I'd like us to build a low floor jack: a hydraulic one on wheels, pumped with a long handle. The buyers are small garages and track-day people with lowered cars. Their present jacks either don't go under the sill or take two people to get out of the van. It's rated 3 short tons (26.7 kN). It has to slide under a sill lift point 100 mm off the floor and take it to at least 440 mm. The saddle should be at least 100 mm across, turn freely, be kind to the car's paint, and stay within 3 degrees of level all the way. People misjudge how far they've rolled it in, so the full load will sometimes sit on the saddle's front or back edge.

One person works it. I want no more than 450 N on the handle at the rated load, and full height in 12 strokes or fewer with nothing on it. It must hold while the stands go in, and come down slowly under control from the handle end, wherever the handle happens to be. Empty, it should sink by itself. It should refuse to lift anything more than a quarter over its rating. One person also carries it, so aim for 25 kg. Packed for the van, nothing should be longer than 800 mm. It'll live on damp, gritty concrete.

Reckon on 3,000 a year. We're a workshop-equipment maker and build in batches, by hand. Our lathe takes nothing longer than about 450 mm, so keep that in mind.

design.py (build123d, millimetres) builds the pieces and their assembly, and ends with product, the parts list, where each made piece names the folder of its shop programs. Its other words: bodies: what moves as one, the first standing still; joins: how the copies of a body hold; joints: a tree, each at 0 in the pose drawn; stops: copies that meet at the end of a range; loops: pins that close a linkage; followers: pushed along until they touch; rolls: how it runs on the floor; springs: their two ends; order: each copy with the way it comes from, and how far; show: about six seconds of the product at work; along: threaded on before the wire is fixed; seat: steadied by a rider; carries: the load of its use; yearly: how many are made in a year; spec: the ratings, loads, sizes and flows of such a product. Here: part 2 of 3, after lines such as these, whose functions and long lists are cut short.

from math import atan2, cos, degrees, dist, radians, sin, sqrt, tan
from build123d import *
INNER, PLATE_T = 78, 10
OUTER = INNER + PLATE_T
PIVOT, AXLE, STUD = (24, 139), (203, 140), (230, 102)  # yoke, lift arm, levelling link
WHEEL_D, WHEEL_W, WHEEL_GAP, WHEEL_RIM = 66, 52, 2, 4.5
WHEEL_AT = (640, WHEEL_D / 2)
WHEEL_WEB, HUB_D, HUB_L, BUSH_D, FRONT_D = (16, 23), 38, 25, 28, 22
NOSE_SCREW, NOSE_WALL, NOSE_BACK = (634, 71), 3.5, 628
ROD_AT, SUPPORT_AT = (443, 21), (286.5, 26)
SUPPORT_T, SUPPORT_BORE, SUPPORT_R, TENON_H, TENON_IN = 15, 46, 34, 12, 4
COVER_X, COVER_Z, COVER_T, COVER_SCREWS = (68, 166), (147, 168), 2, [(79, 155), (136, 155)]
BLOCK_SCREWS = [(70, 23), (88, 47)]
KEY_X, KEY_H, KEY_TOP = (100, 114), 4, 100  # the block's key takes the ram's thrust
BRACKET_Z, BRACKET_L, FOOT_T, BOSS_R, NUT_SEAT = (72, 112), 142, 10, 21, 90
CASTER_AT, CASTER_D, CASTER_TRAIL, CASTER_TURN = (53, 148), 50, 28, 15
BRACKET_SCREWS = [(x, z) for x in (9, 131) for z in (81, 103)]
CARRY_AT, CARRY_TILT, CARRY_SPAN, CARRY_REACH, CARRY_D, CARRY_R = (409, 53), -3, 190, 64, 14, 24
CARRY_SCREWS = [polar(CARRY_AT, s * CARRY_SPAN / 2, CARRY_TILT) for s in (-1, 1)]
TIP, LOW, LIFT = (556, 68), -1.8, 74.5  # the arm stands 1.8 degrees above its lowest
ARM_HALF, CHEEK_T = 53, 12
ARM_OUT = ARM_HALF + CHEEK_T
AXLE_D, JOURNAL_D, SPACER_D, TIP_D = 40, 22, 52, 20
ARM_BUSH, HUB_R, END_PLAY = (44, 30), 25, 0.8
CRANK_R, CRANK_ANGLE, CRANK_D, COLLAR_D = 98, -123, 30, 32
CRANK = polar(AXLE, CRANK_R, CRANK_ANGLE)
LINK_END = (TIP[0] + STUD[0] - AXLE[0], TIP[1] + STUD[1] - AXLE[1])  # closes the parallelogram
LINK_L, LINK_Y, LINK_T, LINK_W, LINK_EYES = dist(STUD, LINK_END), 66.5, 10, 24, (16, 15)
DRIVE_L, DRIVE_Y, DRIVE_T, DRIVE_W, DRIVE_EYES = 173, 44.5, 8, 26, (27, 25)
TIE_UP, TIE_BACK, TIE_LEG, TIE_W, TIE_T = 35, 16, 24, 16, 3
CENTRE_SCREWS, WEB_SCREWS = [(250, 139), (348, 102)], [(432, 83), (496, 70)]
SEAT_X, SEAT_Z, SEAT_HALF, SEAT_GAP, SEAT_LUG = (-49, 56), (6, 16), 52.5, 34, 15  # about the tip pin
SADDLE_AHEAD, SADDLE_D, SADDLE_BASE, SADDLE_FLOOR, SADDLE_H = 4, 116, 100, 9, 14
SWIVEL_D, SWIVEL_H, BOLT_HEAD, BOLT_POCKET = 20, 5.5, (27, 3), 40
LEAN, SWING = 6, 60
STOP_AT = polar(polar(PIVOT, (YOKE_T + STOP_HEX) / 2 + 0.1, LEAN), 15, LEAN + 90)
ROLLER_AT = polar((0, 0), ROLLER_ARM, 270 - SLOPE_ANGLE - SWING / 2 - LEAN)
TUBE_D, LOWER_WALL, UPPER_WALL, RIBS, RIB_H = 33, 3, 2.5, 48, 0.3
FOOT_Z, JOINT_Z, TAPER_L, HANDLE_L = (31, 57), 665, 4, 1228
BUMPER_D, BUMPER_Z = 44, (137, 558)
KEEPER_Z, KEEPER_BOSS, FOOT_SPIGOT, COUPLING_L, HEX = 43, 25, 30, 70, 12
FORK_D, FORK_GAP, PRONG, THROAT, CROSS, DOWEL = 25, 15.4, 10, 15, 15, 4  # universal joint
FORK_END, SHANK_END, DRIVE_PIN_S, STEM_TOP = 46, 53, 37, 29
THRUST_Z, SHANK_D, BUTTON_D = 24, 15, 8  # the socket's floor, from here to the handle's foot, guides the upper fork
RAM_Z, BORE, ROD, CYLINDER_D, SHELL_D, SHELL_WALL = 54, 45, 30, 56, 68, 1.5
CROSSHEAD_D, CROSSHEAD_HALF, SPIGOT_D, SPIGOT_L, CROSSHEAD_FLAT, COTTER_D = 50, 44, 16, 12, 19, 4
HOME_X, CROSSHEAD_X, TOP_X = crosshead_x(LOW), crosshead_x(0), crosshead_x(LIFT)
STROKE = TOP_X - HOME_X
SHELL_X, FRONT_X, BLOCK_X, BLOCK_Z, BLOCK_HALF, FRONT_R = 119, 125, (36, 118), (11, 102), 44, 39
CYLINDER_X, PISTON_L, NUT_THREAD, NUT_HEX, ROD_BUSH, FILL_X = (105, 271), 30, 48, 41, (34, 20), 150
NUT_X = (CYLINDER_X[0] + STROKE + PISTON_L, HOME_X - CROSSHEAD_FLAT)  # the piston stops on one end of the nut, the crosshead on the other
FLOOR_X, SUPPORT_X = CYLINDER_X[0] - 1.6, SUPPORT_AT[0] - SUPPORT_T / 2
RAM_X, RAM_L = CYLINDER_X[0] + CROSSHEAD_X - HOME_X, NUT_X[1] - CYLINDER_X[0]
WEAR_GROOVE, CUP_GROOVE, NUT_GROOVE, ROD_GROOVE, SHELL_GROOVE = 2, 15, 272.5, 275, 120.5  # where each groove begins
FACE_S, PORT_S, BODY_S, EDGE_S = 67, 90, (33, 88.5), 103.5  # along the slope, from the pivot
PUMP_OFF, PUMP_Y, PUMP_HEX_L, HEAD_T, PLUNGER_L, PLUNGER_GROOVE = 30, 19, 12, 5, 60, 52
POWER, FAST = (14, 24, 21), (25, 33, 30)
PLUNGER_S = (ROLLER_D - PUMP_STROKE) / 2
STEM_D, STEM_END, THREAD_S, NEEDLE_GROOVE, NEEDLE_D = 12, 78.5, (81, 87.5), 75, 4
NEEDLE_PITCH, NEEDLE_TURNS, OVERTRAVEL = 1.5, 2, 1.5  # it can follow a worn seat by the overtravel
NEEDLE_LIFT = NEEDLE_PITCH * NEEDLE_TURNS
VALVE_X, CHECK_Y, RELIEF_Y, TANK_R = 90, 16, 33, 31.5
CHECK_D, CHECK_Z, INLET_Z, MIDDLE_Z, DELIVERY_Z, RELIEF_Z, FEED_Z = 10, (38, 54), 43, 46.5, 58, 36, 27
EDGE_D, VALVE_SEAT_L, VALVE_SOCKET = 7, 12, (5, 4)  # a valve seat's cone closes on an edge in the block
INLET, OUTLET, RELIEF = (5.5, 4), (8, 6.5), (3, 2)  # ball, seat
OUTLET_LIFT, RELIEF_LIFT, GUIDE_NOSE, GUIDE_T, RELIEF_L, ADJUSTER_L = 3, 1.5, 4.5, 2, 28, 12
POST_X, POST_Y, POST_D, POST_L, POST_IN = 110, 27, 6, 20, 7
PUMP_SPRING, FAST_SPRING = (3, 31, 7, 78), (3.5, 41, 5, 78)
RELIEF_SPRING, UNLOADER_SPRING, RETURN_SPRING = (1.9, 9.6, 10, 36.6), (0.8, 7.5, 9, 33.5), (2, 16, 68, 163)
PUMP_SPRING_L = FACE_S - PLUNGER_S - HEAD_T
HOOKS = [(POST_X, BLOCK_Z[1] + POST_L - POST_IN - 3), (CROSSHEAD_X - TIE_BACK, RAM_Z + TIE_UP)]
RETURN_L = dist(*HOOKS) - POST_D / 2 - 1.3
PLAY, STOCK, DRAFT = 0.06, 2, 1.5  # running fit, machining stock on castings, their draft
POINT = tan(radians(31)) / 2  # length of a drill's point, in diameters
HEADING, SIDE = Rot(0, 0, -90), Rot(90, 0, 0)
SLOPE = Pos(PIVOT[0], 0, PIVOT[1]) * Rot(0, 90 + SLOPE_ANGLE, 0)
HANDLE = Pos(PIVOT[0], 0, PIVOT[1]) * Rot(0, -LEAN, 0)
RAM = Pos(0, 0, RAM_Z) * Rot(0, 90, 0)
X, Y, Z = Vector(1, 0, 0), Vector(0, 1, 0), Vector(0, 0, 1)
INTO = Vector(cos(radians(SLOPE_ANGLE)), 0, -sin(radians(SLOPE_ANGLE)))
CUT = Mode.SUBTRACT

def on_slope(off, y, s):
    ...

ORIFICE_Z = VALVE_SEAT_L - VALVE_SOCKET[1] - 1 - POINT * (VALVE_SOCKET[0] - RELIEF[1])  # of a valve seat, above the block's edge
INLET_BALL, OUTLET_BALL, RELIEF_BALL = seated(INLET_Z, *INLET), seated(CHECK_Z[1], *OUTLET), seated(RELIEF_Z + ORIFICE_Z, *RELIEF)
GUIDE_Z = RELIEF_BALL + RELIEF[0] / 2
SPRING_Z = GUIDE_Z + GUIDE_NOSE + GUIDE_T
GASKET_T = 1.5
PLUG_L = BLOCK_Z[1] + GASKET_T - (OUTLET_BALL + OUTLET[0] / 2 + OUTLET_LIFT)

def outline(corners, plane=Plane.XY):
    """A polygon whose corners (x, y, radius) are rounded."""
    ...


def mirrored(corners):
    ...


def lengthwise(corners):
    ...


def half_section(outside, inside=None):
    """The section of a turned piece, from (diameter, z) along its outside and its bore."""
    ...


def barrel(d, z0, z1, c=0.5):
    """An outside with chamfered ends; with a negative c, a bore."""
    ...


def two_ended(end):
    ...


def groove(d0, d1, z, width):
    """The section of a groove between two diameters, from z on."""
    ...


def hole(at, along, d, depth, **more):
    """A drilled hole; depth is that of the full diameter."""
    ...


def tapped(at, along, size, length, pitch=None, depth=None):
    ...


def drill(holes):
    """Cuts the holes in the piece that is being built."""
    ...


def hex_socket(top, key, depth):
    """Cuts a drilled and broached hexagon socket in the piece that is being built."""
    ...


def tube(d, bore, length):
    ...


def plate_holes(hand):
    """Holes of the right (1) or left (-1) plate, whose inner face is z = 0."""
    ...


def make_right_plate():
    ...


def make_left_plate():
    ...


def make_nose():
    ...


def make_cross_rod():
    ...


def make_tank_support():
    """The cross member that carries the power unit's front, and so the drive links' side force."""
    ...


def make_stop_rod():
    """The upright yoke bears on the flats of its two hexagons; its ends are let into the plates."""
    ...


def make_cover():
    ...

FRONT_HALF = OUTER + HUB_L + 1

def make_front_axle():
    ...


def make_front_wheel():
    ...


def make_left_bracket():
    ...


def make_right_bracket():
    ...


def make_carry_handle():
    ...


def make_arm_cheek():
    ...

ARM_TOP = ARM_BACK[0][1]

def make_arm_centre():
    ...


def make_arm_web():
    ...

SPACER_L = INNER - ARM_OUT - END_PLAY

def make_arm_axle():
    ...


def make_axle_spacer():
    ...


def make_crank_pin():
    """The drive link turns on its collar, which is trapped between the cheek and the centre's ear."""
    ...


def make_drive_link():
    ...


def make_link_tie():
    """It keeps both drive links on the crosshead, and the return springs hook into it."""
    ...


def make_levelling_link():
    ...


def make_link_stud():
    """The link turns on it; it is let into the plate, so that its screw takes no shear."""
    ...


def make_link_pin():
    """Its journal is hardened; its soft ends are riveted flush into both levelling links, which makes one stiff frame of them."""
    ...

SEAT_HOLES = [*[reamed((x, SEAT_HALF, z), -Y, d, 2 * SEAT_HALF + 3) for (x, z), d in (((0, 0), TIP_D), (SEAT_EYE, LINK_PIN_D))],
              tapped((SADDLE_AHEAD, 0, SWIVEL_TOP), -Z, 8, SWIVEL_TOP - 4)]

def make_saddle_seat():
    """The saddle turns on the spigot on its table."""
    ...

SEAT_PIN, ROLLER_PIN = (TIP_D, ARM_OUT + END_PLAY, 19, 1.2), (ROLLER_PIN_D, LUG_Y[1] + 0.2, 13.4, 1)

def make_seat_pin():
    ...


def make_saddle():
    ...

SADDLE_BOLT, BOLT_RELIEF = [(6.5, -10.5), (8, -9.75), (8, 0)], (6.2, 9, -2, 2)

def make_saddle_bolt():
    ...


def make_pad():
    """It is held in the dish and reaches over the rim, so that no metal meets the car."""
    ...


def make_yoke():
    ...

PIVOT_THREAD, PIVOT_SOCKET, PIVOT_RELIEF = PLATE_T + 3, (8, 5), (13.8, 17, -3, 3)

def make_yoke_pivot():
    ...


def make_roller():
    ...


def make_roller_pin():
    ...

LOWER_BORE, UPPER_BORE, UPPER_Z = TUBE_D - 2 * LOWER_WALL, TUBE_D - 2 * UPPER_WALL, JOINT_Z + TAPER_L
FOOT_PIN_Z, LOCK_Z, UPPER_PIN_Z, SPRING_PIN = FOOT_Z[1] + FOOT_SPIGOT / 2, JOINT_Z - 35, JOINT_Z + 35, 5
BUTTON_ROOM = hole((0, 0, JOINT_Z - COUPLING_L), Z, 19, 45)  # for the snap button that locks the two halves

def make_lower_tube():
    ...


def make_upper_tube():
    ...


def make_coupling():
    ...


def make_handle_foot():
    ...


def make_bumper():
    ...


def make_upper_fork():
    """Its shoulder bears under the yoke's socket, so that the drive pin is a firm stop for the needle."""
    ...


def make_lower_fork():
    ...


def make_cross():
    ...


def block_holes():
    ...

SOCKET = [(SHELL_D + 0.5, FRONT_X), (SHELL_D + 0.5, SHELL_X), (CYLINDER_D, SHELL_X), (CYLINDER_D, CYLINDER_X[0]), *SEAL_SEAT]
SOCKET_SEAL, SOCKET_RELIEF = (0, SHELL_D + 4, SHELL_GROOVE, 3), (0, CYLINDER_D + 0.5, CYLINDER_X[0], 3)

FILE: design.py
def block_forging():
    """Drafted back from the parting at its front; the faces that seal or bear carry stock."""
    (back, front), (low, top), k = BLOCK_X, BLOCK_Z, tan(radians(3))
    face = on_slope(0, 0, FACE_S - STOCK)
    knee, brow = face.Z + back - face.X, top + 1
    with BuildPart() as p:
        core = [(front, low), (front, brow + k * 40), (face.X + brow - face.Z, brow, 3), (back - 2, knee - 2, 4), (back - 2, 44, 8), (66, low + k * 52, 8)]
        extrude(outline(core, Plane.XZ), BLOCK_HALF + 3, both=True)
        extrude(outline(lengthwise([(back - 5, BLOCK_HALF + 2 - k * 85), (front, BLOCK_HALF + 2)])), 120, Z, mode=Mode.INTERSECT)
        with BuildPart():
            wing, end = [(front, low), (front, KEY_TOP), (96, KEY_TOP - k * 22, 6), (84, 62, 20), (58, 34, 10), (58, low + k * 60, 6)], INNER + KEY_H + STOCK
            extrude(outline(wing, Plane.XZ), end + 2, both=True)
            extrude(outline(lengthwise([(50, end - k * 68), (front, end)])), 120, Z, mode=Mode.INTERSECT)
        boss = half_section([(2 * FRONT_R + 7, front - 1), (2 * FRONT_R + 7, front), (2 * FRONT_R + 1.5, front, 2.5), (2 * FRONT_R, FRONT_X + 1.5, 2)])
        revolve(RAM * boss, Axis((0, 0, RAM_Z), X))
    return p.part


def make_valve_block():
    with BuildPart() as p:
        add(block_forging())
        split(bisect_by=Plane.XY.offset(BLOCK_Z[1]), keep=Keep.BOTTOM)
        split(bisect_by=Plane(on_slope(0, 0, FACE_S), z_dir=INTO))
        ends = [(0, INNER), (KEY_X[0], INNER), (KEY_X[0], INNER + KEY_H), (KEY_X[1], INNER + KEY_H), (KEY_X[1], INNER), (FRONT_X, INNER)]
        extrude(outline(lengthwise(ends)), 120, Z, mode=Mode.INTERSECT)
        for section in (half_section(SOCKET), groove(*SOCKET_RELIEF), groove(*SOCKET_SEAL)):
            revolve(RAM * section, Axis((0, 0, RAM_Z), X), mode=CUT)
        drill(block_holes())
    return p.part


CHECK_SEAT = [(CHECK_D - 1, CHECK_Z[0]), (CHECK_D + 0.05, CHECK_Z[0] + 1), (CHECK_D + 0.05, CHECK_Z[1])]
CHECK_BORES = [hole((0, 0, CHECK_Z[1]), -Z, OUTLET[1], CHECK_Z[1] - INLET_Z - POINT * (OUTLET[1] - INLET[1])),
               hole((0, 0, CHECK_Z[1]), -Z, INLET[1], CHECK_Z[1] - CHECK_Z[0] + 1)]
CHECK_PORT = hole((-CHECK_D / 2, 0, MIDDLE_Z), X, 5, 4)


def make_check_seat():
    """Steel seats for both balls of a pump, pressed in with the port toward it."""
    with BuildPart() as p:
        revolve(half_section(CHECK_SEAT))
        drill([*CHECK_BORES, CHECK_PORT])
    return p.part


VALVE_SEAT = [(EDGE_D - 1, -0.5), (EDGE_D + 1, 0.5), (EDGE_D + 1, 4), (10, 5), (10, VALVE_SEAT_L - 0.5), (9, VALVE_SEAT_L)]


def make_valve_seat():
    """A steel seat for the release needle or a relief ball, which can be renewed."""
    with BuildPart() as p:
        revolve(half_section(VALVE_SEAT))
        Hole(RELIEF[1] / 2)
        hex_socket(VALVE_SEAT_L, *VALVE_SOCKET)
    return p.part


NUT_CORE, NUT_RELIEF = NUT_THREAD - 1.6, (0, NUT_THREAD + 0.4, CYLINDER_X[1] - 17, 5)
WAIST_D, WAIST_X, WAIST_RAMP = 54, (SHELL_X + 3, NUT_RELIEF[2] - 3), 2  # between its two threads the cylinder gives the tank room
WAIST = [(CYLINDER_D, WAIST_X[0]), (WAIST_D, WAIST_X[0] + WAIST_RAMP), (WAIST_D, WAIST_X[1] - WAIST_RAMP), (CYLINDER_D, WAIST_X[1])]
CYLINDER_BORE = [(BORE, CYLINDER_X[0]), (BORE, NUT_RELIEF[2] - 2.5), (NUT_CORE, NUT_RELIEF[2]), (NUT_THREAD, NUT_RELIEF[2]), (NUT_THREAD, CYLINDER_X[1])]
VENT = hole((CYLINDER_D / 2, 0, NUT_RELIEF[2] + 2.5), -X, 4, 6)  # from the rod's side to the tank, clear of the cup's lips
BYPASS = hole((WAIST_D / 2, 0, CYLINDER_X[0] + STROKE + CUP_GROOVE - 0.3), -X, 1.5, 7)  # the cup uncovers it at full height, and the pumps spill


def make_cylinder():
    """Vent and bypass are timed to its thread and come to the bottom, so that the rod's side draws oil and no air."""
    with BuildPart() as p:
        revolve(half_section(barrel(CYLINDER_D, *CYLINDER_X), CYLINDER_BORE))
        revolve(half_section(WAIST[::3], WAIST[1:3]), mode=CUT)
        revolve(groove(*NUT_RELIEF), mode=CUT)
        drill([VENT, BYPASS])
    return p.part


FLANGE_X = SUPPORT_X - 2
SHELL_END = FLANGE_X - 0.3  # the nut tightens on the cylinder; the reservoir is held by its two seals
SHELL_BORE = SHELL_D - 2 * SHELL_WALL
FILL_HOLE = hole((-SHELL_D / 2, 0, FILL_X), X, 8, SHELL_WALL + 2)


def make_reservoir():
    with BuildPart() as p:
        revolve(half_section([(SHELL_D - 1.4, SHELL_X), (SHELL_D, SHELL_X + 1.5), (SHELL_D, SHELL_END)],
                             [(SHELL_BORE, SHELL_X), (SHELL_BORE, SHELL_END - 1.5), (SHELL_BORE + 1.4, SHELL_END)]))
        drill([FILL_HOLE])
    return p.part


TANK_NUT = [(BORE - 2, NUT_X[0]), (BORE - 1, NUT_X[0] + 0.5), (BORE - 1, NUT_X[0] + 3), (NUT_THREAD, NUT_X[0] + 5), (NUT_THREAD, CYLINDER_X[1]),
            (SHELL_BORE - 1.5, CYLINDER_X[1]), (SHELL_BORE - 0.5, CYLINDER_X[1] + 0.5), (SHELL_BORE - 0.5, FLANGE_X), (SHELL_D, FLANGE_X),
            (SHELL_D, SUPPORT_X - 0.2), (SUPPORT_BORE - 0.04, SUPPORT_X - 0.2), (SUPPORT_BORE - 0.04, NUT_X[1] - 0.5), (SUPPORT_BORE - 1, NUT_X[1])]
BUSH_X, HEX_X = NUT_X[1] - ROD_BUSH[1] - 0.3, SUPPORT_X + SUPPORT_T
NUT_BORE = [(ROD + 0.4, NUT_X[0]), (ROD + 0.4, BUSH_X), (ROD_BUSH[0], BUSH_X), (ROD_BUSH[0], NUT_X[1])]
NUT_GROOVES = [(NUT_THREAD - 2.3, NUT_THREAD + 1, CYLINDER_X[1] - 3, 3), (SHELL_BORE - 4, SHELL_D, NUT_GROOVE, 3), (0, ROD + 4, ROD_GROOVE, 3)]


def hex_flats(key, z, length):
    """Mills a hexagon on the round piece that is being built."""
    with BuildSketch(Plane.XY.offset(z)) as s:
        Circle(key)
        RegularPolygon(key / 2, 6, major_radius=False, mode=CUT)
    extrude(s.sketch, length, Z, mode=CUT)


def make_tank_nut():
    with BuildPart() as p:
        revolve(half_section(TANK_NUT, NUT_BORE))
        for g in NUT_GROOVES:
            revolve(groove(*g), mode=CUT)
        hex_flats(NUT_HEX, HEX_X, NUT_X[1] - HEX_X)
    return p.part


PISTON_D = BORE - 0.3  # it runs on its wear ring
RAM_ROD = [*barrel(PISTON_D, 0, PISTON_L), (ROD - PLAY, PISTON_L), (ROD - PLAY, RAM_L - 2), (ROD - 2, RAM_L),
           (SPIGOT_D - 0.1, RAM_L), (SPIGOT_D - 0.1, RAM_L + SPIGOT_L - 1), (SPIGOT_D - 2, RAM_L + SPIGOT_L)]
WEAR, CUP = (BORE - 3, BORE, WEAR_GROOVE, 10), (BORE - 10, BORE, CUP_GROOVE, 9.5)
COTTER_Z = RAM_L + 6.5
COTTER_HOLE = hole((-SPIGOT_D / 2, 0, COTTER_Z), X, COTTER_D + 0.5, SPIGOT_D + 1)


def make_ram():
    with BuildPart() as p:
        revolve(half_section(RAM_ROD))
        for g in (WEAR, CUP):
            revolve(groove(*g), mode=CUT)
        drill([COTTER_HOLE])
    return p.part


CROSSHEAD_END = [(CROSSHEAD_D, ROD / 2 + 1), (CRANK_D + 6, CROSSHEAD_HALF), (CRANK_D - PLAY, CROSSHEAD_HALF),
                 (CRANK_D - PLAY, DRIVE_Y + DRIVE_T - 0.3), (CRANK_D - 0.6, DRIVE_Y + DRIVE_T)]
COTTER_X = COTTER_Z - RAM_L - CROSSHEAD_FLAT
CROSSHEAD_HOLES = [hole((COTTER_X, CROSSHEAD_D / 2, 0), -Y, COTTER_D, CROSSHEAD_D - 2)]
RAM_SOCKET = [hole((-CROSSHEAD_D / 2, 0, 0), X, d, CROSSHEAD_D / 2 - CROSSHEAD_FLAT + deep, flat=True) for d, deep in ((SUPPORT_BORE + 1, 0), (SPIGOT_D, SPIGOT_L + 0.5))]


def make_crosshead():
    with BuildPart() as p:
        revolve(half_section(two_ended(CROSSHEAD_END)))
        drill(RAM_SOCKET + CROSSHEAD_HOLES)
    return p.part


def pump_profile(thread):
    return [(thread - 1, BODY_S[0]), (thread, BODY_S[0] + 0.5), (thread, BODY_S[1] - 4), (thread - 2, BODY_S[1] - 3), (thread - 2, BODY_S[1])]


def pump_body(d, thread, key):
    with BuildPart() as p:
        revolve(half_section(pump_profile(thread), [(d + 1, BODY_S[0]), (d, BODY_S[0] + 1.5), (d, BODY_S[1])]))
        hex_flats(key, BODY_S[0], PUMP_HEX_L)
    return p.part


def make_power_pump():
    return pump_body(*POWER)


def make_fast_pump():
    return pump_body(*FAST)


POWER_PLUNGER = (POWER[0], PUMP_SPRING[1], (POWER[0] - 3.2, POWER[0], PLUNGER_GROOVE, 4))  # diameter, head, seal groove
FAST_PLUNGER = (FAST[0], FAST_SPRING[1], (FAST[0] - 3.2, FAST[0], PLUNGER_GROOVE, 2.65))


def plunger_profile(d, head):
    return [(head - 1, 0), (head, 0.5), (head, HEAD_T), (d - 0.04, HEAD_T, 0.5), (d - 0.04, PLUNGER_L - 0.5), (d - 1, PLUNGER_L)]


def plunger(d, head, seal):
    with BuildPart() as p:
        revolve(half_section(plunger_profile(d, head)))
        revolve(groove(*seal), mode=CUT)
    return p.part


def make_power_plunger():
    return plunger(*POWER_PLUNGER)


def make_fast_plunger():
    return plunger(*FAST_PLUNGER)


def cone_s(d):
    """Where the needle's 60 degree cone has the diameter d."""
    return EDGE_S - ORIFICE_Z + (RELIEF[1] - d) / 2 / tan(radians(30))


NEEDLE = [(STEM_D - 1, STEM_TOP), (STEM_D - PLAY, STEM_TOP + 0.5), (STEM_D - PLAY, STEM_END), (10, STEM_END), (10, THREAD_S[1] - 0.6), (8, THREAD_S[1]),
          (NEEDLE_D, THREAD_S[1], 1), (NEEDLE_D, cone_s(NEEDLE_D)), (1, cone_s(1))]
NEEDLE_GROOVES = [(STEM_D - 2.4, STEM_D, NEEDLE_GROOVE, 2), (7.8, 11, STEM_END, THREAD_S[0] - STEM_END)]
NEEDLE_SLOT = (DRIVE_PIN_S + (NEEDLE_LIFT - OVERTRAVEL) / 2, DOWEL + 0.1 + NEEDLE_LIFT + OVERTRAVEL, DOWEL + 0.1)  # its end stops the unscrewing


def make_release_needle():
    with BuildPart() as p:
        revolve(half_section(NEEDLE))
        for g in NEEDLE_GROOVES:
            revolve(groove(*g), mode=CUT)
        with BuildSketch(Plane.YZ), Locations((0, NEEDLE_SLOT[0])):
            SlotOverall(*NEEDLE_SLOT[1:], rotation=90)
        extrude(amount=STEM_D, both=True, mode=CUT)
    return p.part


PLUG_THREAD, PLUG_HEAD, PLUG_SOCKET, CAP_THREAD, CAP_HEAD, CAP_SLOT = 15, 10, (8, 6), 11, 4, 2.5
PLUG_RELIEF = (9.6, 13, -GASKET_T - 3, 3)  # it leaves a collar under the head, which centres the copper ring


def plug_profile(length, head):
    return [(10, -length), (12, 1 - length), (12, 0), (15.5, 0), (15.5, head - 0.5), (14.5, head)]


VALVE_CAP = plug_profile(CAP_THREAD, CAP_HEAD)
CHECK_PLUG = [(6, -PLUG_L), (7, 0.5 - PLUG_L), (7, -PLUG_THREAD), *plug_profile(PLUG_THREAD, PLUG_HEAD)]


def make_check_plug():
    """It holds the full pressure, and its stem stops the outlet ball."""
    with BuildPart() as p:
        revolve(half_section(CHECK_PLUG))
        revolve(groove(*PLUG_RELIEF), mode=CUT)
        hex_socket(PLUG_HEAD, *PLUG_SOCKET)
    return p.part


def make_valve_cap():
    with BuildPart() as p:
        revolve(half_section(VALVE_CAP))
        revolve(groove(*PLUG_RELIEF), mode=CUT)
        with Locations((0, 0, CAP_HEAD)):
            Box(20, CAP_SLOT, CAP_HEAD, mode=CUT)
    return p.part

GUIDE = [(4, -GUIDE_NOSE), (4, 0), (9.5, 0), (9.5, GUIDE_T), (5.3, GUIDE_T), (5.3, GUIDE_T + RELIEF_L - RELIEF_LIFT)]


def make_spring_guide():
    with BuildPart() as p:
        revolve(half_section(GUIDE))
    return p.part


def coil(spring, length):
    return tube(spring[1], spring[1] - 2 * spring[0], length)


def make_pump_spring():
    return coil(PUMP_SPRING, PUMP_SPRING_L)


def make_fast_spring():
    return coil(FAST_SPRING, PUMP_SPRING_L)


def make_overload_spring():
    return coil(RELIEF_SPRING, RELIEF_L)


def make_unloader_spring():
    return coil(UNLOADER_SPRING, RELIEF_L)


def make_return_spring():
    return coil(RETURN_SPRING, RETURN_L)


# ---- Bought parts
def turned(outside, inside=None):
    with BuildPart() as p:
        revolve(half_section(outside, inside))
    return p.part


def screw(d, length, head, key):
    """A screw whose head is given by (diameter, z), with a hexagon socket."""
    with BuildPart() as p:
        revolve(half_section([(d - 1.2, -length), (d, 0.6 - length), *head]))
        with BuildSketch(Plane.XY.offset(head[-1][1])):
            RegularPolygon(key / 2, 6, major_radius=False)
        extrude(amount=-0.3 * d, mode=CUT)
    return p.part

def button(d, length):
    across, key = {4: (7.6, 2.5), 6: (10.5, 4), 8: (14, 5), 10: (17.5, 6)}[d]
    return screw(d, length, [(d, 0), (across, 0), (across, 0.3 * d, 0.42 * d), (1.25 * key, 0.55 * d)], key)


def countersunk(d, length):
    return screw(d, length, [(d, -0.62 * d), (2.24 * d, 0)], {6: 4, 8: 5}[d])


def hex_head(flats, height):
    with BuildPart() as p:
        with BuildSketch():
            RegularPolygon(flats / 2, 6, major_radius=False)
        extrude(amount=height)
        revolve(half_section(barrel(1.16 * flats, 0, height, 0.08 * flats)), mode=Mode.INTERSECT)
    return p.part


def lock_nut(d, flats, height, overall):
    with BuildPart() as p:
        add(hex_head(flats, height))
        revolve(half_section([(0.94 * flats, height), (0.94 * flats, overall - 1), (0.8 * flats, overall)]))
        Hole(d / 2)
    return p.part


def split_ring(d, bore, length):
    with BuildPart() as p:
        add(tube(d, bore, length))
        Box(d, 2, 2 * length, align=(Align.MIN, Align.CENTER, Align.CENTER), mode=CUT)
    return p.part


def circlip(groove_d, thick):
    return split_ring(1.25 * groove_d, groove_d, thick)


def o_ring(bore, cord):
    return Torus((bore + cord) / 2, cord / 2)


def dowel(d, length):
    return turned(barrel(d, 0, length, d / 10))


def nipple():
    with BuildPart() as p:
        add(hex_head(7, 3))
        revolve(half_section([(5, -5.5), (6, -5), (6, 0), (4.8, 0), (4.8, 5), (6.5, 6.5), (6.5, 8), (4, 10)]))
    return p.part


def snap_button():
    x, t = sqrt(BUTTON_ROOM["d"] ** 2 - BUTTON_D**2) / 2, 0.5
    with BuildPart() as p:
        extrude(outline(mirrored([(1.1, t - 30), (x - t, -4.9), (x - t, 6), (x, 6), (x, -5), (1.5, -30)]), Plane.XZ), BUTTON_D / 2, both=True)
        add(Pos(-x, 0, 0) * BACK * turned([(BUTTON_D, 0), (BUTTON_D, TUBE_D / 2 + 3 - x, 3)]))
    return p.part


def u_cup(d, bore, length):
    return turned([(bore + 1, 0), (bore, length)], [(bore - 2, 0), ((d + bore) / 2, length / 2), (d + 2, 0), (d - 0.6, 0), (d, length)])


RACE_Z = BRACKET_Z[0] - 8


def caster_stem():
    return turned([(22, RACE_Z - 10), (22, RACE_Z - 7.1), (16, RACE_Z - 7.1), (16, RACE_Z + 0.1), (44, RACE_Z + 0.1), (44, RACE_Z + 4, 2),
                   (36, BRACKET_Z[0]), (12, BRACKET_Z[0]), (12, NUT_SEAT + 15), (10, NUT_SEAT + 16)])


def caster_fork():
    x, z = -CASTER_TRAIL, CASTER_D / 2
    with BuildPart() as p:
        extrude(outline([(x - 11, z - 11, 10), (x + 9, z - 11, 10), (16, RACE_Z - 7), (-10, RACE_Z - 3), (x - 11, RACE_Z - 3, 14)], Plane.XZ), 16, both=True)
        Box(100, 26, 2 * (RACE_Z - 7), mode=CUT)
        revolve(half_section([(48, RACE_Z - 7), (48, RACE_Z, 3), (30, RACE_Z)]))
        Hole(8.1)
        with Locations(Plane.XZ), Locations((x, z)):
            Cylinder(4, 40)
            for end in (16, -21):
                add(Pos(0, 0, end) * hex_head(13, 5))
    return p.part


def caster_wheel():
    return turned(two_ended([(CASTER_D, 12.5, 3), (40, 12.5), (38, 3), (17, 3), (16, 12.5)]), [(8.1, -12.5), (8.1, 12.5)])


def pair(y, *spots, way=1):
    """Places on the right and then the left side, whose z points outward (or inward, way = -1)."""
    return [Pos(x, s * y, z) * Rot(-90 * s * way, 0, 0) for s in (-1, 1) for x, z in spots]


def flat(start, end, y):
    """The place of a flat piece that runs from start toward end, and from y toward the right side."""
    return Pos(start[0], y, start[1]) * SIDE * Rot(0, 0, degrees(atan2(end[1] - start[1], end[0] - start[0])))


def across(at):
    return Pos(at[0], 0, at[1]) * SIDE


SADDLE_AT = Pos(TIP[0] + SADDLE_AHEAD, 0, TIP[1] + SEAT_Z[1])
CROSSHEAD_AT = (CROSSHEAD_X, RAM_Z)
ROLLER = HANDLE * across(ROLLER_AT)
PUMPS = [SLOPE * Pos(PUMP_OFF, s * PUMP_Y, 0) for s in (-1, 1)]
PUMP_SEATS = [p * Pos(0, 0, FACE_S) * Rot(180, 0, 0) for p in PUMPS]
CHECKS, RELIEFS = ([Pos(VALVE_X, s * y, 0) for s in (-1, 1)] for y in (CHECK_Y, RELIEF_Y))
TAB = flat(CRANK, CROSSHEAD_AT, 0) * Pos(DRIVE_L, TIE_UP, 0)
CASTERS = [Pos(CASTER_AT[0], s * CASTER_AT[1], 0) * Rot(0, 0, CASTER_TURN) for s in (-1, 1)]
CASTER_WHEELS = [c * across((-CASTER_TRAIL, CASTER_D / 2)) for c in CASTERS]
RETURNS = [flat(*HOOKS, s * POST_Y) * Rot(0, 90, 0) * Pos(0, 0, POST_D / 2 + 0.8) for s in (-1, 1)]
BACK = Rot(0, -90, 0)


def up(z):
    return Pos(0, 0, z)


if __name__ == "__main__":
    def at(places, piece):
        return [place * piece for place in places]

    def on(places, z, piece):
        return [place * up(z) * piece for place in places]

    assembly = Compound(children=[
        Pos(0, -INNER, 0) * SIDE * make_right_plate(),  # Right plate-1
        Pos(0, INNER, 0) * SIDE * make_left_plate(),  # Left plate-1
        SIDE * make_nose(),  # Nose-1
        *at(pair(OUTER, NOSE_SCREW), countersunk(6, 20)),  # Nose screw
        across(ROD_AT) * make_cross_rod(),  # Cross rod-1
        Plane.YZ.location * Pos(0, SUPPORT_AT[1], SUPPORT_X) * make_tank_support(),  # Tank support-1
        across(STOP_AT) * Rot(0, 0, LEAN + 30) * make_stop_rod(),  # Stop rod-1
        *at(pair(OUTER, STOP_AT, SUPPORT_AT, ROD_AT), button(6, 20)),  # Rod screw
        make_cover(),  # Cover-1
        *at(pair(INNER - COVER_T, *COVER_SCREWS, way=-1), turned([(5.4, -0.9), (5.4, 0), (7.9, 0), (7.9, 2)], [(4, -0.9), (4, 2)])),  # Cover nut
        *at(pair(OUTER, *COVER_SCREWS), button(4, 16)),  # Cover screw
        *at(pair(OUTER + 2, *BLOCK_SCREWS), button(10, 30)),  # Block screw
        *at(pair(OUTER, *BLOCK_SCREWS), tube(20, 10.5, 2)),  # Block washer
        across(WHEEL_AT) * make_front_axle(),  # Front axle-1
        *at(pair(OUTER + WHEEL_GAP, WHEEL_AT), make_front_wheel()),  # Front wheel
        *at(pair(OUTER + 0.5, WHEEL_AT), tube(BUSH_D + 0.04, FRONT_D, HUB_L)),  # Wheel bush
        *at(pair(FRONT_HALF, WHEEL_AT), tube(37, 13, 3)),  # Wheel washer
        *at(pair(FRONT_HALF + 3, WHEEL_AT), lock_nut(12, 18, 10.8, 14.4)),  # Wheel nut
        Pos(0, -OUTER, 0) * Rot(180, 0, 0) * make_right_bracket(),  # Right bracket-1
        Pos(0, OUTER, 0) * make_left_bracket(),  # Left bracket-1
        *at(pair(OUTER + FOOT_T, *BRACKET_SCREWS), button(8, 20)),  # Bracket screw
        *at(CASTERS, caster_stem()),  # Caster stem
        *at(CASTERS, caster_fork()),  # Caster fork
        *at(CASTER_WHEELS, caster_wheel()),  # Caster wheel
        *on(CASTERS, NUT_SEAT, lock_nut(12, 18, 10.8, 14.4)),  # Caster nut
        *at([p * Rot(0, 0, s * CARRY_TILT) for p, s in zip(pair(OUTER, CARRY_AT), (1, -1))], make_carry_handle()),  # Carry handle
        *at(pair(INNER, *CARRY_SCREWS, way=-1), countersunk(8, 25)),  # Carry screw
        *at([Pos(0, y, 0) * SIDE for y in (-ARM_HALF, ARM_OUT)], make_arm_cheek()),  # Arm cheek
        SIDE * make_arm_centre(),  # Arm centre-1
        flat(*WEB_SCREWS, 0) * make_arm_web(),  # Arm web-1
        *at(pair(ARM_OUT, *CENTRE_SCREWS), button(10, 30)),  # Centre screw
        *at(pair(ARM_OUT, *WEB_SCREWS), button(8, 25)),  # Web screw
        *at(pair(ARM_OUT, AXLE, way=-1), tube(ARM_BUSH[0] + 0.06, AXLE_D, ARM_BUSH[1])),  # Arm bush
        Pos(AXLE[0], 0, ARM_TOP) * nipple(),  # Grease nipple-1
        across(AXLE) * make_arm_axle(),  # Arm axle-1
        *at(pair(INNER - SPACER_L, AXLE), make_axle_spacer()),  # Axle spacer
        *at(pair(OUTER, AXLE), lock_nut(18, 27, 13, 18.5)),  # Axle nut
        *at(pair(0, CRANK), make_crank_pin()),  # Crank pin
        *at([flat(CRANK, CROSSHEAD_AT, y) for y in (-DRIVE_Y, DRIVE_Y + DRIVE_T)], make_drive_link()),  # Drive link
        TAB * Pos(-TIE_BACK, 0, 0) * Plane.YZ.location * make_link_tie(),  # Link tie-1
        *on([TAB * Rot(a, 0, 0) for a in (180, 0)], TIE_T - DRIVE_Y, button(6, 10)),  # Tie screw
        *on([flat(STUD, LINK_END, 0) * Rot(a, 0, 0) for a in (0, 180)], LINK_Y, make_levelling_link()),  # Levelling link
        *at(pair(INNER, STUD, way=-1), make_link_stud()),  # Link stud
        *at(pair(OUTER, STUD), tube(20, 10.5, 2)),  # Stud washer
        *at(pair(OUTER + 2, STUD), button(10, 20)),  # Stud screw
        Pos(TIP[0], 0, TIP[1]) * make_saddle_seat(),  # Saddle seat-1
        across(TIP) * make_seat_pin(),  # Seat pin-1
        *at(pair(SEAT_PIN[1] + 0.05, TIP), circlip(*SEAT_PIN[2:])),  # Seat pin ring
        across(LINK_END) * make_link_pin(),  # Link pin-1
        SADDLE_AT * make_saddle(),  # Saddle-1
        SADDLE_AT * up(SWIVEL_H) * make_saddle_bolt(),  # Saddle bolt-1
        SADDLE_AT * up(SADDLE_FLOOR) * make_pad(),  # Pad-1
        HANDLE * make_yoke(),  # Yoke-1
        *at(pair(OUTER + 3, PIVOT), make_yoke_pivot()),  # Yoke pivot
        *at(pair(OUTER, PIVOT), tube(30, 17, 3)),  # Pivot washer
        ROLLER * make_roller(),  # Roller-1
        ROLLER * make_roller_pin(),  # Roller pin-1
        *at([HANDLE * p for p in pair(ROLLER_PIN[1] + 0.05, ROLLER_AT)], circlip(*ROLLER_PIN[2:])),  # Roller pin ring
        HANDLE * Pos(-KEEPER_BOSS, 0, KEEPER_Z) * BACK * button(8, 12),  # Keeper screw-1
        HANDLE * make_handle_foot(),  # Handle foot-1
        HANDLE * make_lower_tube(),  # Lower tube-1
        HANDLE * Pos(16, 0, FOOT_PIN_Z) * BACK * tube(SPRING_PIN, 3, 32),  # Foot pin-1
        HANDLE * up(BUMPER_Z[0]) * make_bumper(),  # Bumper-1
        HANDLE * make_coupling(),  # Coupling-1
        HANDLE * make_upper_tube(),  # Upper tube-1
        HANDLE * Pos(4 - 0.3, 0, UPPER_PIN_Z) * BACK * tube(SPRING_PIN, 3, 20),  # Tube pin-1
        HANDLE * up(LOCK_Z) * snap_button(),  # Snap button-1
        HANDLE * up(HANDLE_L) * turned([(UPPER_BORE + 0.05, -12), (UPPER_BORE + 0.05, 0), (TUBE_D, 0), (TUBE_D, 2, 1), (20, 3)]),  # End plug-1
        HANDLE * Rot(0, 0, 90) * make_upper_fork(),  # Upper fork-1
        SLOPE * make_cross(),  # Cross-1
        SLOPE * make_lower_fork(),  # Lower fork-1
        SLOPE * BACK * up(-12) * dowel(DOWEL, 24),  # Cross pin-1
        *at(pair(FORK_D / 2 - 10, PIVOT), dowel(DOWEL, 10)),  # Cross stub
        SLOPE * up(DRIVE_PIN_S) * BACK * up(-10) * dowel(DOWEL, 20),  # Drive pin-1
        make_valve_block(),  # Valve block-1
        *on(CHECKS, 0, make_check_seat()),  # Check seat
        *at([*[p * up(RELIEF_Z) for p in RELIEFS], SLOPE * up(EDGE_S) * Rot(180, 0, 0)], make_valve_seat()),  # Valve seat
        SLOPE * make_release_needle(),  # Release needle-1
        SLOPE * up(NEEDLE_GROOVE + 1) * o_ring(9.5, 1.5),  # Needle seal-1
        PUMPS[0] * up(BODY_S[1]) * tube(22, 18, GASKET_T),  # Pump gasket-1
        PUMPS[0] * make_power_pump(),  # Power pump-1
        PUMPS[0] * up(PLUNGER_S) * make_power_plunger(),  # Power plunger-1
        PUMPS[0] * up(PLUNGER_S + PLUNGER_GROOVE) * tube(POWER[0], POWER[0] - 3.2, 1.3),  # Backup ring-1
        PUMPS[0] * up(PLUNGER_S + PLUNGER_GROOVE + 2.6) * o_ring(10.5, 2),  # Power seal-1
        PUMP_SEATS[0] * make_pump_spring(),  # Pump spring-1
        PUMPS[1] * up(BODY_S[1]) * tube(31, 26, GASKET_T),  # Fast gasket-1
        PUMPS[1] * make_fast_pump(),  # Fast pump-1
        PUMPS[1] * up(PLUNGER_S) * make_fast_plunger(),  # Fast plunger-1
        PUMPS[1] * up(PLUNGER_S + PLUNGER_GROOVE + 1.3) * o_ring(21.5, 2),  # Fast seal-1
        PUMP_SEATS[1] * make_fast_spring(),  # Fast spring-1
        *on(CHECKS, INLET_BALL, Sphere(INLET[0] / 2)),  # Inlet ball
        *on(CHECKS, OUTLET_BALL, Sphere(OUTLET[0] / 2)),  # Outlet ball
        *on(CHECKS + RELIEFS, BLOCK_Z[1], tube(15.5, 12.2, GASKET_T)),  # Plug gasket
        *on(CHECKS, BLOCK_Z[1] + GASKET_T, make_check_plug()),  # Check plug
        *on(RELIEFS, RELIEF_BALL, Sphere(RELIEF[0] / 2)),  # Relief ball
        *on(RELIEFS, GUIDE_Z + GUIDE_NOSE, make_spring_guide()),  # Spring guide
        RELIEFS[0] * up(SPRING_Z) * make_overload_spring(),  # Overload spring-1
        RELIEFS[1] * up(SPRING_Z) * make_unloader_spring(),  # Unloader spring-1
        *on(RELIEFS, SPRING_Z + RELIEF_L + ADJUSTER_L, screw(12, ADJUSTER_L, [(12, 0)], 6)),  # Adjuster
        *on(RELIEFS, BLOCK_Z[1] + GASKET_T, make_valve_cap()),  # Valve cap
        Pos(VALVE_X, 0, BLOCK_Z[1]) * tube(10, 6.2, 1),  # Bleed gasket-1
        Pos(VALVE_X, 0, BLOCK_Z[1] + 1) * button(6, 8),  # Bleed screw-1
        RAM * up(FLOOR_X + 0.8) * o_ring(BORE, 2),  # Cylinder seal-1
        RAM * make_cylinder(),  # Cylinder-1
        RAM * up(SHELL_GROOVE + 1.5) * o_ring(67, 2.5),  # Block seal-1
        RAM * make_reservoir(),  # Reservoir-1
        Pos(FILL_X, 0, RAM_Z + SHELL_D / 2) * turned([(7, -5), (10, -2), (8.3, -2), (8.3, 0), (13, 0), (13, 3)]),  # Fill plug-1
        RAM * up(RAM_X) * make_ram(),  # Ram-1
        RAM * up(RAM_X + WEAR_GROOVE) * split_ring(BORE - 0.04, WEAR[0], 9.7),  # Wear ring-1
        RAM * up(RAM_X + CUP_GROOVE + 0.5) * u_cup(CUP[0], BORE, 7),  # Piston cup-1
        RAM * up(RAM_X + CUP_GROOVE + 7.5) * tube(BORE - 0.04, CUP[0], 2),  # Cup backup ring-1
        RAM * make_tank_nut(),  # Tank nut-1
        RAM * up(BUSH_X) * tube(ROD_BUSH[0] + 0.06, ROD, ROD_BUSH[1]),  # Rod bush-1

        RAM * up(NUT_GROOVE + 1.5) * o_ring(61, 2.5),  # Nut seal-1
        RAM * up(ROD_GROOVE + 1.5) * o_ring(29.5, 2.5),  # Rod seal-1
        across(CROSSHEAD_AT) * make_crosshead(),  # Crosshead-1
        Pos(CROSSHEAD_X + COTTER_X, 0, RAM_Z - 20) * tube(COTTER_D, 2.4, 40),  # Cotter-1
        *at([Pos(POST_X, s * POST_Y, HOOKS[0][1] + 3) for s in (-1, 1)], turned([(POST_D, -POST_L), (POST_D, -4.5), (3.6, -4.5), (3.6, -1.5), (POST_D, -1.5), (POST_D, 0)])),  # Spring post
        *at(RETURNS, make_return_spring()),  # Return spring
    ]).move(HEADING)


# ---- The product
ALU, CAST_ALU, ALLOY, FREE, SPRING = "aluminium 6061-T6", "aluminium A356", "alloy steel 42CrMo4", "free-cutting steel 11SMnPb30", "spring steel"
STRONG_ALU, CASE, MILD, RIVET = "aluminium 7075-T6", "case-hardening steel 16MnCr5", "structural steel S355", "bolt steel 23MnB4"

# The A356 castings and the 7075 forging are solution treated and aged to T6 before they are machined; 42CrMo4 comes quenched and tempered
YELLOW, BLACK, SILVER, ZINC = "#f7d900 paint", "#1c1c1e paint", "#b4b6ba paint", "zinc steel"


def made(name, material, finish, *threads, **more):
    return {name: {"folder": name.lower().replace(" ", "_"), "material": material, "finish": finish, "threads": [t for group in threads for t in group], **more}}


def male(d, pitch, *spans):
    return [{"male": True, "d": d, "pitch": pitch, "from": [0, 0, a], "to": [0, 0, b]} for a, b in spans]


def female(holes):
    return [{"male": False, "d": h["tap"], "pitch": h["pitch"], "from": h["at"] + h["along"] * h.get("start", 0), "to": h["at"] + h["along"] * h["tap_depth"]}
            for h in holes if "tap" in h]


def bought(what, material="steel", finish=ZINC, **more):
    return {"bought": what, "material": material, "finish": finish, **more}


def copies(name, *numbers):
    return [f"{name}-{n}" for n in numbers]


def world(v):
    return [round(c, 6) for c in (HEADING * Pos(*v)).position]


def put(names, way, travel):
    return {"put": [names] if isinstance(names, str) else names, "from": world(way), "travel": travel}


def both(name, count=1, travel=40, way=1):
    """Steps that bring copies from the right and from the left side."""
    return [put(copies(name, *range(1 + k * count, 1 + (k + 1) * count)), s * way * Y, travel) for k, s in enumerate((-1, 1))]


def group(name, first, *steps):
    return {"group": name, "steps": [{"put": [first]}, *steps]}


def fitted_plate(hand, n, out):
    """Steps that give a side plate its carry handle and link stud, and put it on."""
    steps = [put(f"Carry handle-{n}", out, 30), put(copies("Carry screw", 2 * n - 1, 2 * n), -out, 40), put(f"Link stud-{n}", -out, 20),
             put(f"Stud washer-{n}", out, 20), put(f"Stud screw-{n}", out, 30)]
    return [group(f"plate {n}", f"{hand} plate-1", *steps), put(f"@plate {n}", out, 40)]


def opened(*names):
    return [{"put": [name], "in_place": "opened"} for name in names]


def joint(name, kind, on, moves, at, axis, **more):
    return {"name": name, "type": kind, "on": on, "moves": moves, "at": world(at), "axis": world(axis), **more}


def loop(bodies, at, axis):
    return {"between": bodies, "at": world(at), "axis": world(axis)}


def mid(at, y=0):
    return [at[0], y, at[1]]


def spring(copy, first, second, place, length):
    return {"copy": copy, "from": [first, world(place.position)], "to": [second, world((place * up(length)).position)]}


CASTER = "floor-jack swivel caster, 50 mm steel wheel, M12 stem, 1000 kg static"  # each bears 650 kg at the rated load and full height
COPPER = {"material": "copper", "finish": "copper"}
RUBBER = {"material": "rubber NBR", "finish": "black rubber"}
UP, BEHIND = (HANDLE * up(1)).position - HANDLE.position, (HANDLE * Pos(-1, 0, 0)).position - HANDLE.position
PIN_WAY = on_slope(1, 0, 0) - SLOPE.position
SIDES = [(1, -1), (2, 1)]  # copy number and sign of y
BODY_THREAD, CHAMBER = (FACE_S - 3, BODY_S[1] - 3), ((FLOOR_X + RAM_X) / 2, 0, RAM_Z)
RATED, FULL_OPEN = 26700, 360 * NEEDLE_TURNS

product = {
    "name": "Low-profile aluminium floor jack, 3 ton",
    "yearly": 3000,
    "pieces": {
        **made("Right plate", STRONG_ALU, YELLOW, female(plate_holes(1))), **made("Left plate", STRONG_ALU, YELLOW, female(plate_holes(-1))),
        **made("Right bracket", CAST_ALU, YELLOW), **made("Left bracket", CAST_ALU, YELLOW),
        **made("Nose", "aluminium 6063-T6", "aluminium"), **made("Cover", "aluminium 5052-H32", "aluminium"),
        **made("Cross rod", ALU, "aluminium"), **made("Tank support", MILD, "blackened steel"), **made("Stop rod", ALLOY, "blackened steel"),
        **made("Front axle", ALLOY, ZINC), **made("Front wheel", "aluminium A380", "aluminium"),
        **made("Carry handle", "aluminium 6063-T6", "aluminium"),
        **made("Arm cheek", STRONG_ALU, BLACK), **made("Arm centre", CAST_ALU, SILVER), **made("Arm web", ALU, BLACK),
        **made("Arm axle", ALLOY, ZINC, male(18, 1.5, *[(s * OUTER + s * 2.5, s * OUTER + s * 19) for s in (-1, 1)])),
        **made("Axle spacer", ALU, "aluminium"), **made("Crank pin", CASE, "blackened steel"),
        **made("Drive link", ALLOY, "blackened steel"), **made("Link tie", MILD, ZINC), **made("Levelling link", MILD, "blackened steel"),
        **made("Link stud", ALLOY, "blackened steel"), **made("Saddle seat", CAST_ALU, SILVER, female(SEAT_HOLES)),
        **made("Seat pin", ALLOY, ZINC), **made("Link pin", RIVET, "blackened steel", set=True),
        **made("Saddle", CAST_ALU, SILVER), **made("Saddle bolt", ALLOY, ZINC, male(8, 1.25, (SADDLE_BOLT[0][1], -2))), **made("Pad", "rubber NBR", "black rubber"),
        **made("Yoke", CAST_ALU, SILVER), **made("Yoke pivot", ALLOY, ZINC, male(16, 1.5, (-PIVOT_THREAD, -3))),
        **made("Roller", CASE, "blackened steel"), **made("Roller pin", ALLOY, ZINC),
        **made("Handle foot", FREE, ZINC), **made("Lower tube", STRONG_ALU, "aluminium"), **made("Upper tube", ALU, "aluminium"),
        **made("Coupling", STRONG_ALU, "aluminium"), **made("Bumper", "foam", "#303032 plastic"),
        **made("Upper fork", "steel C45", "blackened steel"), **made("Lower fork", "steel C45", "blackened steel"), **made("Cross", "steel C45", "blackened steel"),
        **made("Valve block", STRONG_ALU, "aluminium", female(block_holes() + [tapped((SHELL_X, 0, RAM_Z), -X, CYLINDER_D, SHELL_X - CYLINDER_X[0], 1.5)])),
        **made("Cylinder", ALLOY, "steel", male(CYLINDER_D, 1.5, (CYLINDER_X[0], SHELL_X + 3)), female([tapped((0, 0, CYLINDER_X[1]), -Z, NUT_THREAD, 12, 1.5)])),
        **made("Reservoir", "mild steel S235", BLACK), **made("Tank nut", ALLOY, ZINC, male(NUT_THREAD, 1.5, (NUT_X[0] + 4, CYLINDER_X[1] - 3))),
        **made("Ram", ALLOY, "chrome"), **made("Crosshead", ALLOY, "blackened steel"),
        **made("Power pump", ALLOY, "blackened steel", male(POWER[1], 1.5, BODY_THREAD)), **made("Fast pump", ALLOY, "blackened steel", male(FAST[1], 1.5, BODY_THREAD)),
        **made("Check seat", ALLOY, "steel"), **made("Valve seat", ALLOY, "steel", male(10, 1.5, (4, VALVE_SEAT_L))),
        **made("Power plunger", CASE, "steel"), **made("Fast plunger", CASE, "steel"),
        **made("Release needle", ALLOY, "blackened steel", male(10, NEEDLE_PITCH, THREAD_S)),
        **made("Check plug", ALLOY, ZINC, male(12, 1.75, (-PLUG_THREAD, PLUG_RELIEF[2]))), **made("Valve cap", FREE, ZINC, male(12, 1.75, (-CAP_THREAD, PLUG_RELIEF[2]))),
        **made("Spring guide", FREE, "steel"),
        **made("Pump spring", SPRING, "steel"), **made("Fast spring", SPRING, "steel"), **made("Overload spring", SPRING, "steel"),
        **made("Unloader spring", SPRING, "steel"), **made("Return spring", SPRING, "steel"),
        **{name: {"bought": size, "finish": ZINC} for name, size in {
            "Rod screw": "ISO7380 M6x20", "Cover screw": "ISO7380 M4x16", "Cover nut": "CLINCH M4", "Block screw": "ISO7380 M10x30", "Block washer": "ISO7089 M10",
            "Wheel nut": "ISO7040 M12", "Caster nut": "ISO7040 M12", "Bracket screw": "ISO7380 M8x20",
            "Carry screw": "ISO10642 M8x25", "Centre screw": "ISO7380 M10x30", "Web screw": "ISO7380 M8x25", "Stud screw": "ISO7380 M10x20",
            "Stud washer": "ISO7089 M10", "Pivot washer": "ISO7089 M16", "Tie screw": "ISO7380 M6x10",
            "Keeper screw": "ISO7380 M8x12", "Bleed screw": "ISO7380 M6x8"}.items()},
        **{name: {"bought": size, "finish": "steel"} for name, size in {
            "Cross pin": "ISO2338 4x24", "Cross stub": "ISO2338 4x10", "Drive pin": "ISO2338 4x20", "Adjuster": "ISO4026 M12x12",
            "Inlet ball": "BALL 5.5", "Outlet ball": "BALL 8", "Relief ball": "BALL 3"}.items()},
        "Nose screw": {"bought": "ISO10642 M6x20", "finish": "blackened steel"},
        **{name: bought(f"ORING {size}", **RUBBER) for name, size in {
            "Needle seal": "9.5x1.5", "Fast seal": "21.5x2", "Block seal": "67x2.5", "Nut seal": "61x2.5", "Rod seal": "29.5x2.5"}.items()},
        **{name: bought(f"sealing ring DIN 7603 A {size}", **COPPER) for name, size in {
            "Pump gasket": "18x22", "Plug gasket": "12x15.5", "Bleed gasket": "6x10"}.items()},
        "Fast gasket": bought("polyamide sealing ring 26x31x1.5", "PA6", "white plastic"),
        "Cylinder seal": bought("ORING 45x2", "TPU", "blue plastic"), "Power seal": bought("ORING 10.5x2", "TPU", "blue plastic"),  # polyurethane, 92 Shore A
        **{name: bought(f"retaining ring DIN 471 {pin[0]}x{pin[3]}", SPRING, flexible=True) for name, pin in {
            "Seat pin ring": SEAT_PIN, "Roller pin ring": ROLLER_PIN}.items()},
        **{name: bought(f"spring pin ISO 8752 {size}", SPRING) for name, size in {"Foot pin": "5x32", "Tube pin": "5x20", "Cotter": "4x40"}.items()},
        "Caster stem": bought(CASTER, threads=male(12, 1.75, (NUT_SEAT - 4, NUT_SEAT + 16))), "Caster fork": bought(CASTER), "Caster wheel": bought(CASTER),
        "Wheel bush": bought("plain bush ISO 4379 22x28x25", "phosphor bronze", "bronze"),
        "Arm bush": bought("wrapped bush ISO 3547 40x44x30, acetal-lined, with grease pockets"), "Rod bush": bought("wrapped bush ISO 3547 30x34x20, PTFE-lined"),
        "Grease nipple": bought("grease nipple DIN 71412 A M6", threads=male(6, 1, (-5.5, 0))),
        "Snap button": bought("V-spring snap button for tubes, 8 mm head", SPRING, flexible=True),
        "Axle nut": bought("lock nut DIN 985 M18x1.5", threads=female([tapped((0, 0, 0), Z, 18, 13, 1.5)])),
        "Wheel washer": bought("large washer ISO 7093 12"),
        "Spring post": bought("grooved pin with neck DIN 1469 6x20"),
        "Piston cup": bought("hydraulic piston U-cup 35x45x7, polyurethane, 800 bar with its backup ring", "TPU", "blue plastic"),
        "Cup backup ring": bought("split acetal backup ring 35x45x2", "acetal (POM)", "white plastic", flexible=True),
        "Wear ring": bought("split piston wear ring 42x45x9.7", "phenolic laminate", "#7a5230 plastic", flexible=True),
        "Backup ring": bought("split PTFE backup ring 10.8x14x1.3", "PTFE", "white plastic", flexible=True),
        "Fill plug": bought("vented rubber filler plug for an 8 mm hole", **RUBBER),
        "End plug": bought("ribbed tube plug 33 mm", "LDPE", "#a8aaae plastic"),
    },
    "bodies": {
        # The seat and roller pins are free to turn in all their holes, and the upper fork can slide in the handle's foot
        "frame": ["Right plate-1"],
        "arm": ["Arm centre-1", "Arm web-1", *copies("Arm cheek", 1, 2), *copies("Crank pin", 1, 2), *copies("Centre screw", 1, 2, 3, 4), *copies("Web screw", 1, 2, 3, 4),
                *copies("Arm bush", 1, 2), "Grease nipple-1", "Seat pin-1", *copies("Seat pin ring", 1, 2)],
        "seat": ["Saddle seat-1", "Saddle bolt-1"],
        "saddle": ["Saddle-1", "Pad-1"],
        "links": [*copies("Levelling link", 1, 2), "Link pin-1"],
        "drive links": [*copies("Drive link", 1, 2), "Link tie-1", *copies("Tie screw", 1, 2)],
        "ram": ["Ram-1", "Wear ring-1", "Piston cup-1", "Cup backup ring-1", "Crosshead-1", "Cotter-1"],
        "yoke": ["Yoke-1", "Keeper screw-1", "Roller pin-1", *copies("Roller pin ring", 1, 2)],
        "roller": ["Roller-1"],
        "handle": ["Handle foot-1", "Lower tube-1", "Foot pin-1", "Bumper-1", "Coupling-1", "Upper tube-1", "Tube pin-1", "Snap button-1", "End plug-1",
                   "Upper fork-1", *copies("Cross stub", 1, 2)],
        "cross": ["Cross-1"],
        "fork": ["Lower fork-1", "Cross pin-1", "Drive pin-1"],
        "plunger 1": ["Power plunger-1", "Power seal-1", "Backup ring-1", "Pump spring-1"],
        "plunger 2": ["Fast plunger-1", "Fast seal-1", "Fast spring-1"],
        "needle": ["Release needle-1", "Needle seal-1"],
        **{f"{body} {n}": [f"{name}-{n}" for name in names] for n, _ in SIDES for body, names in {
            "wheel": ["Front wheel", "Wheel bush"],
            "caster": ["Caster fork"], "caster wheel": ["Caster wheel"], "inlet": ["Inlet ball"], "outlet": ["Outlet ball"],
            "relief": ["Relief ball", "Spring guide"]}.items()},
    },
    "joins": [
        # Cylinder, valve seats, pivots, saddle bolt, keeper, tie and frame screws are also locked with medium threadlocker, the adjusters after setting
        # Spring pins and grooved posts are 0.3 to 0.5 oversize until they are driven in, and are drawn as fitted
        ["Pad-1", "Saddle-1", "press"], ["Bumper-1", "Lower tube-1", "press"], ["End plug-1", "Upper tube-1", "press"],
        ["Foot pin-1", "Handle foot-1", "press"], ["Tube pin-1", "Coupling-1", "press"], ["Cotter-1", "Crosshead-1", "press"],
        ["Cross pin-1", "Lower fork-1", "press"], ["Drive pin-1", "Lower fork-1", "press"], ["Fill plug-1", "Reservoir-1", "snap"],
        ["Rod bush-1", "Tank nut-1", "press"], ["Snap button-1", "Coupling-1", "snap"],
        *[[f"{pin} ring-{n}", f"{pin}-1", "snap"] for pin in ("Seat pin", "Roller pin") for n, _ in SIDES],
        *[join for n, _ in SIDES for join in (
            [f"Crank pin-{n}", f"Arm cheek-{n}", "press"], [f"Wheel bush-{n}", f"Front wheel-{n}", "press"],
            [f"Cross stub-{n}", "Upper fork-1", "press"], *[[f"Cover nut-{k}", "Cover-1", "press"] for k in (n, n + 2)],
            [f"Spring post-{n}", "Valve block-1", "press"], [f"Check seat-{n}", "Valve block-1", "press"],
            [f"Arm bush-{n}", "Arm centre-1", "press"], [f"Arm bush-{n}", f"Arm cheek-{n}", "press"], ["Link pin-1", f"Levelling link-{n}", "stake"])],
    ],
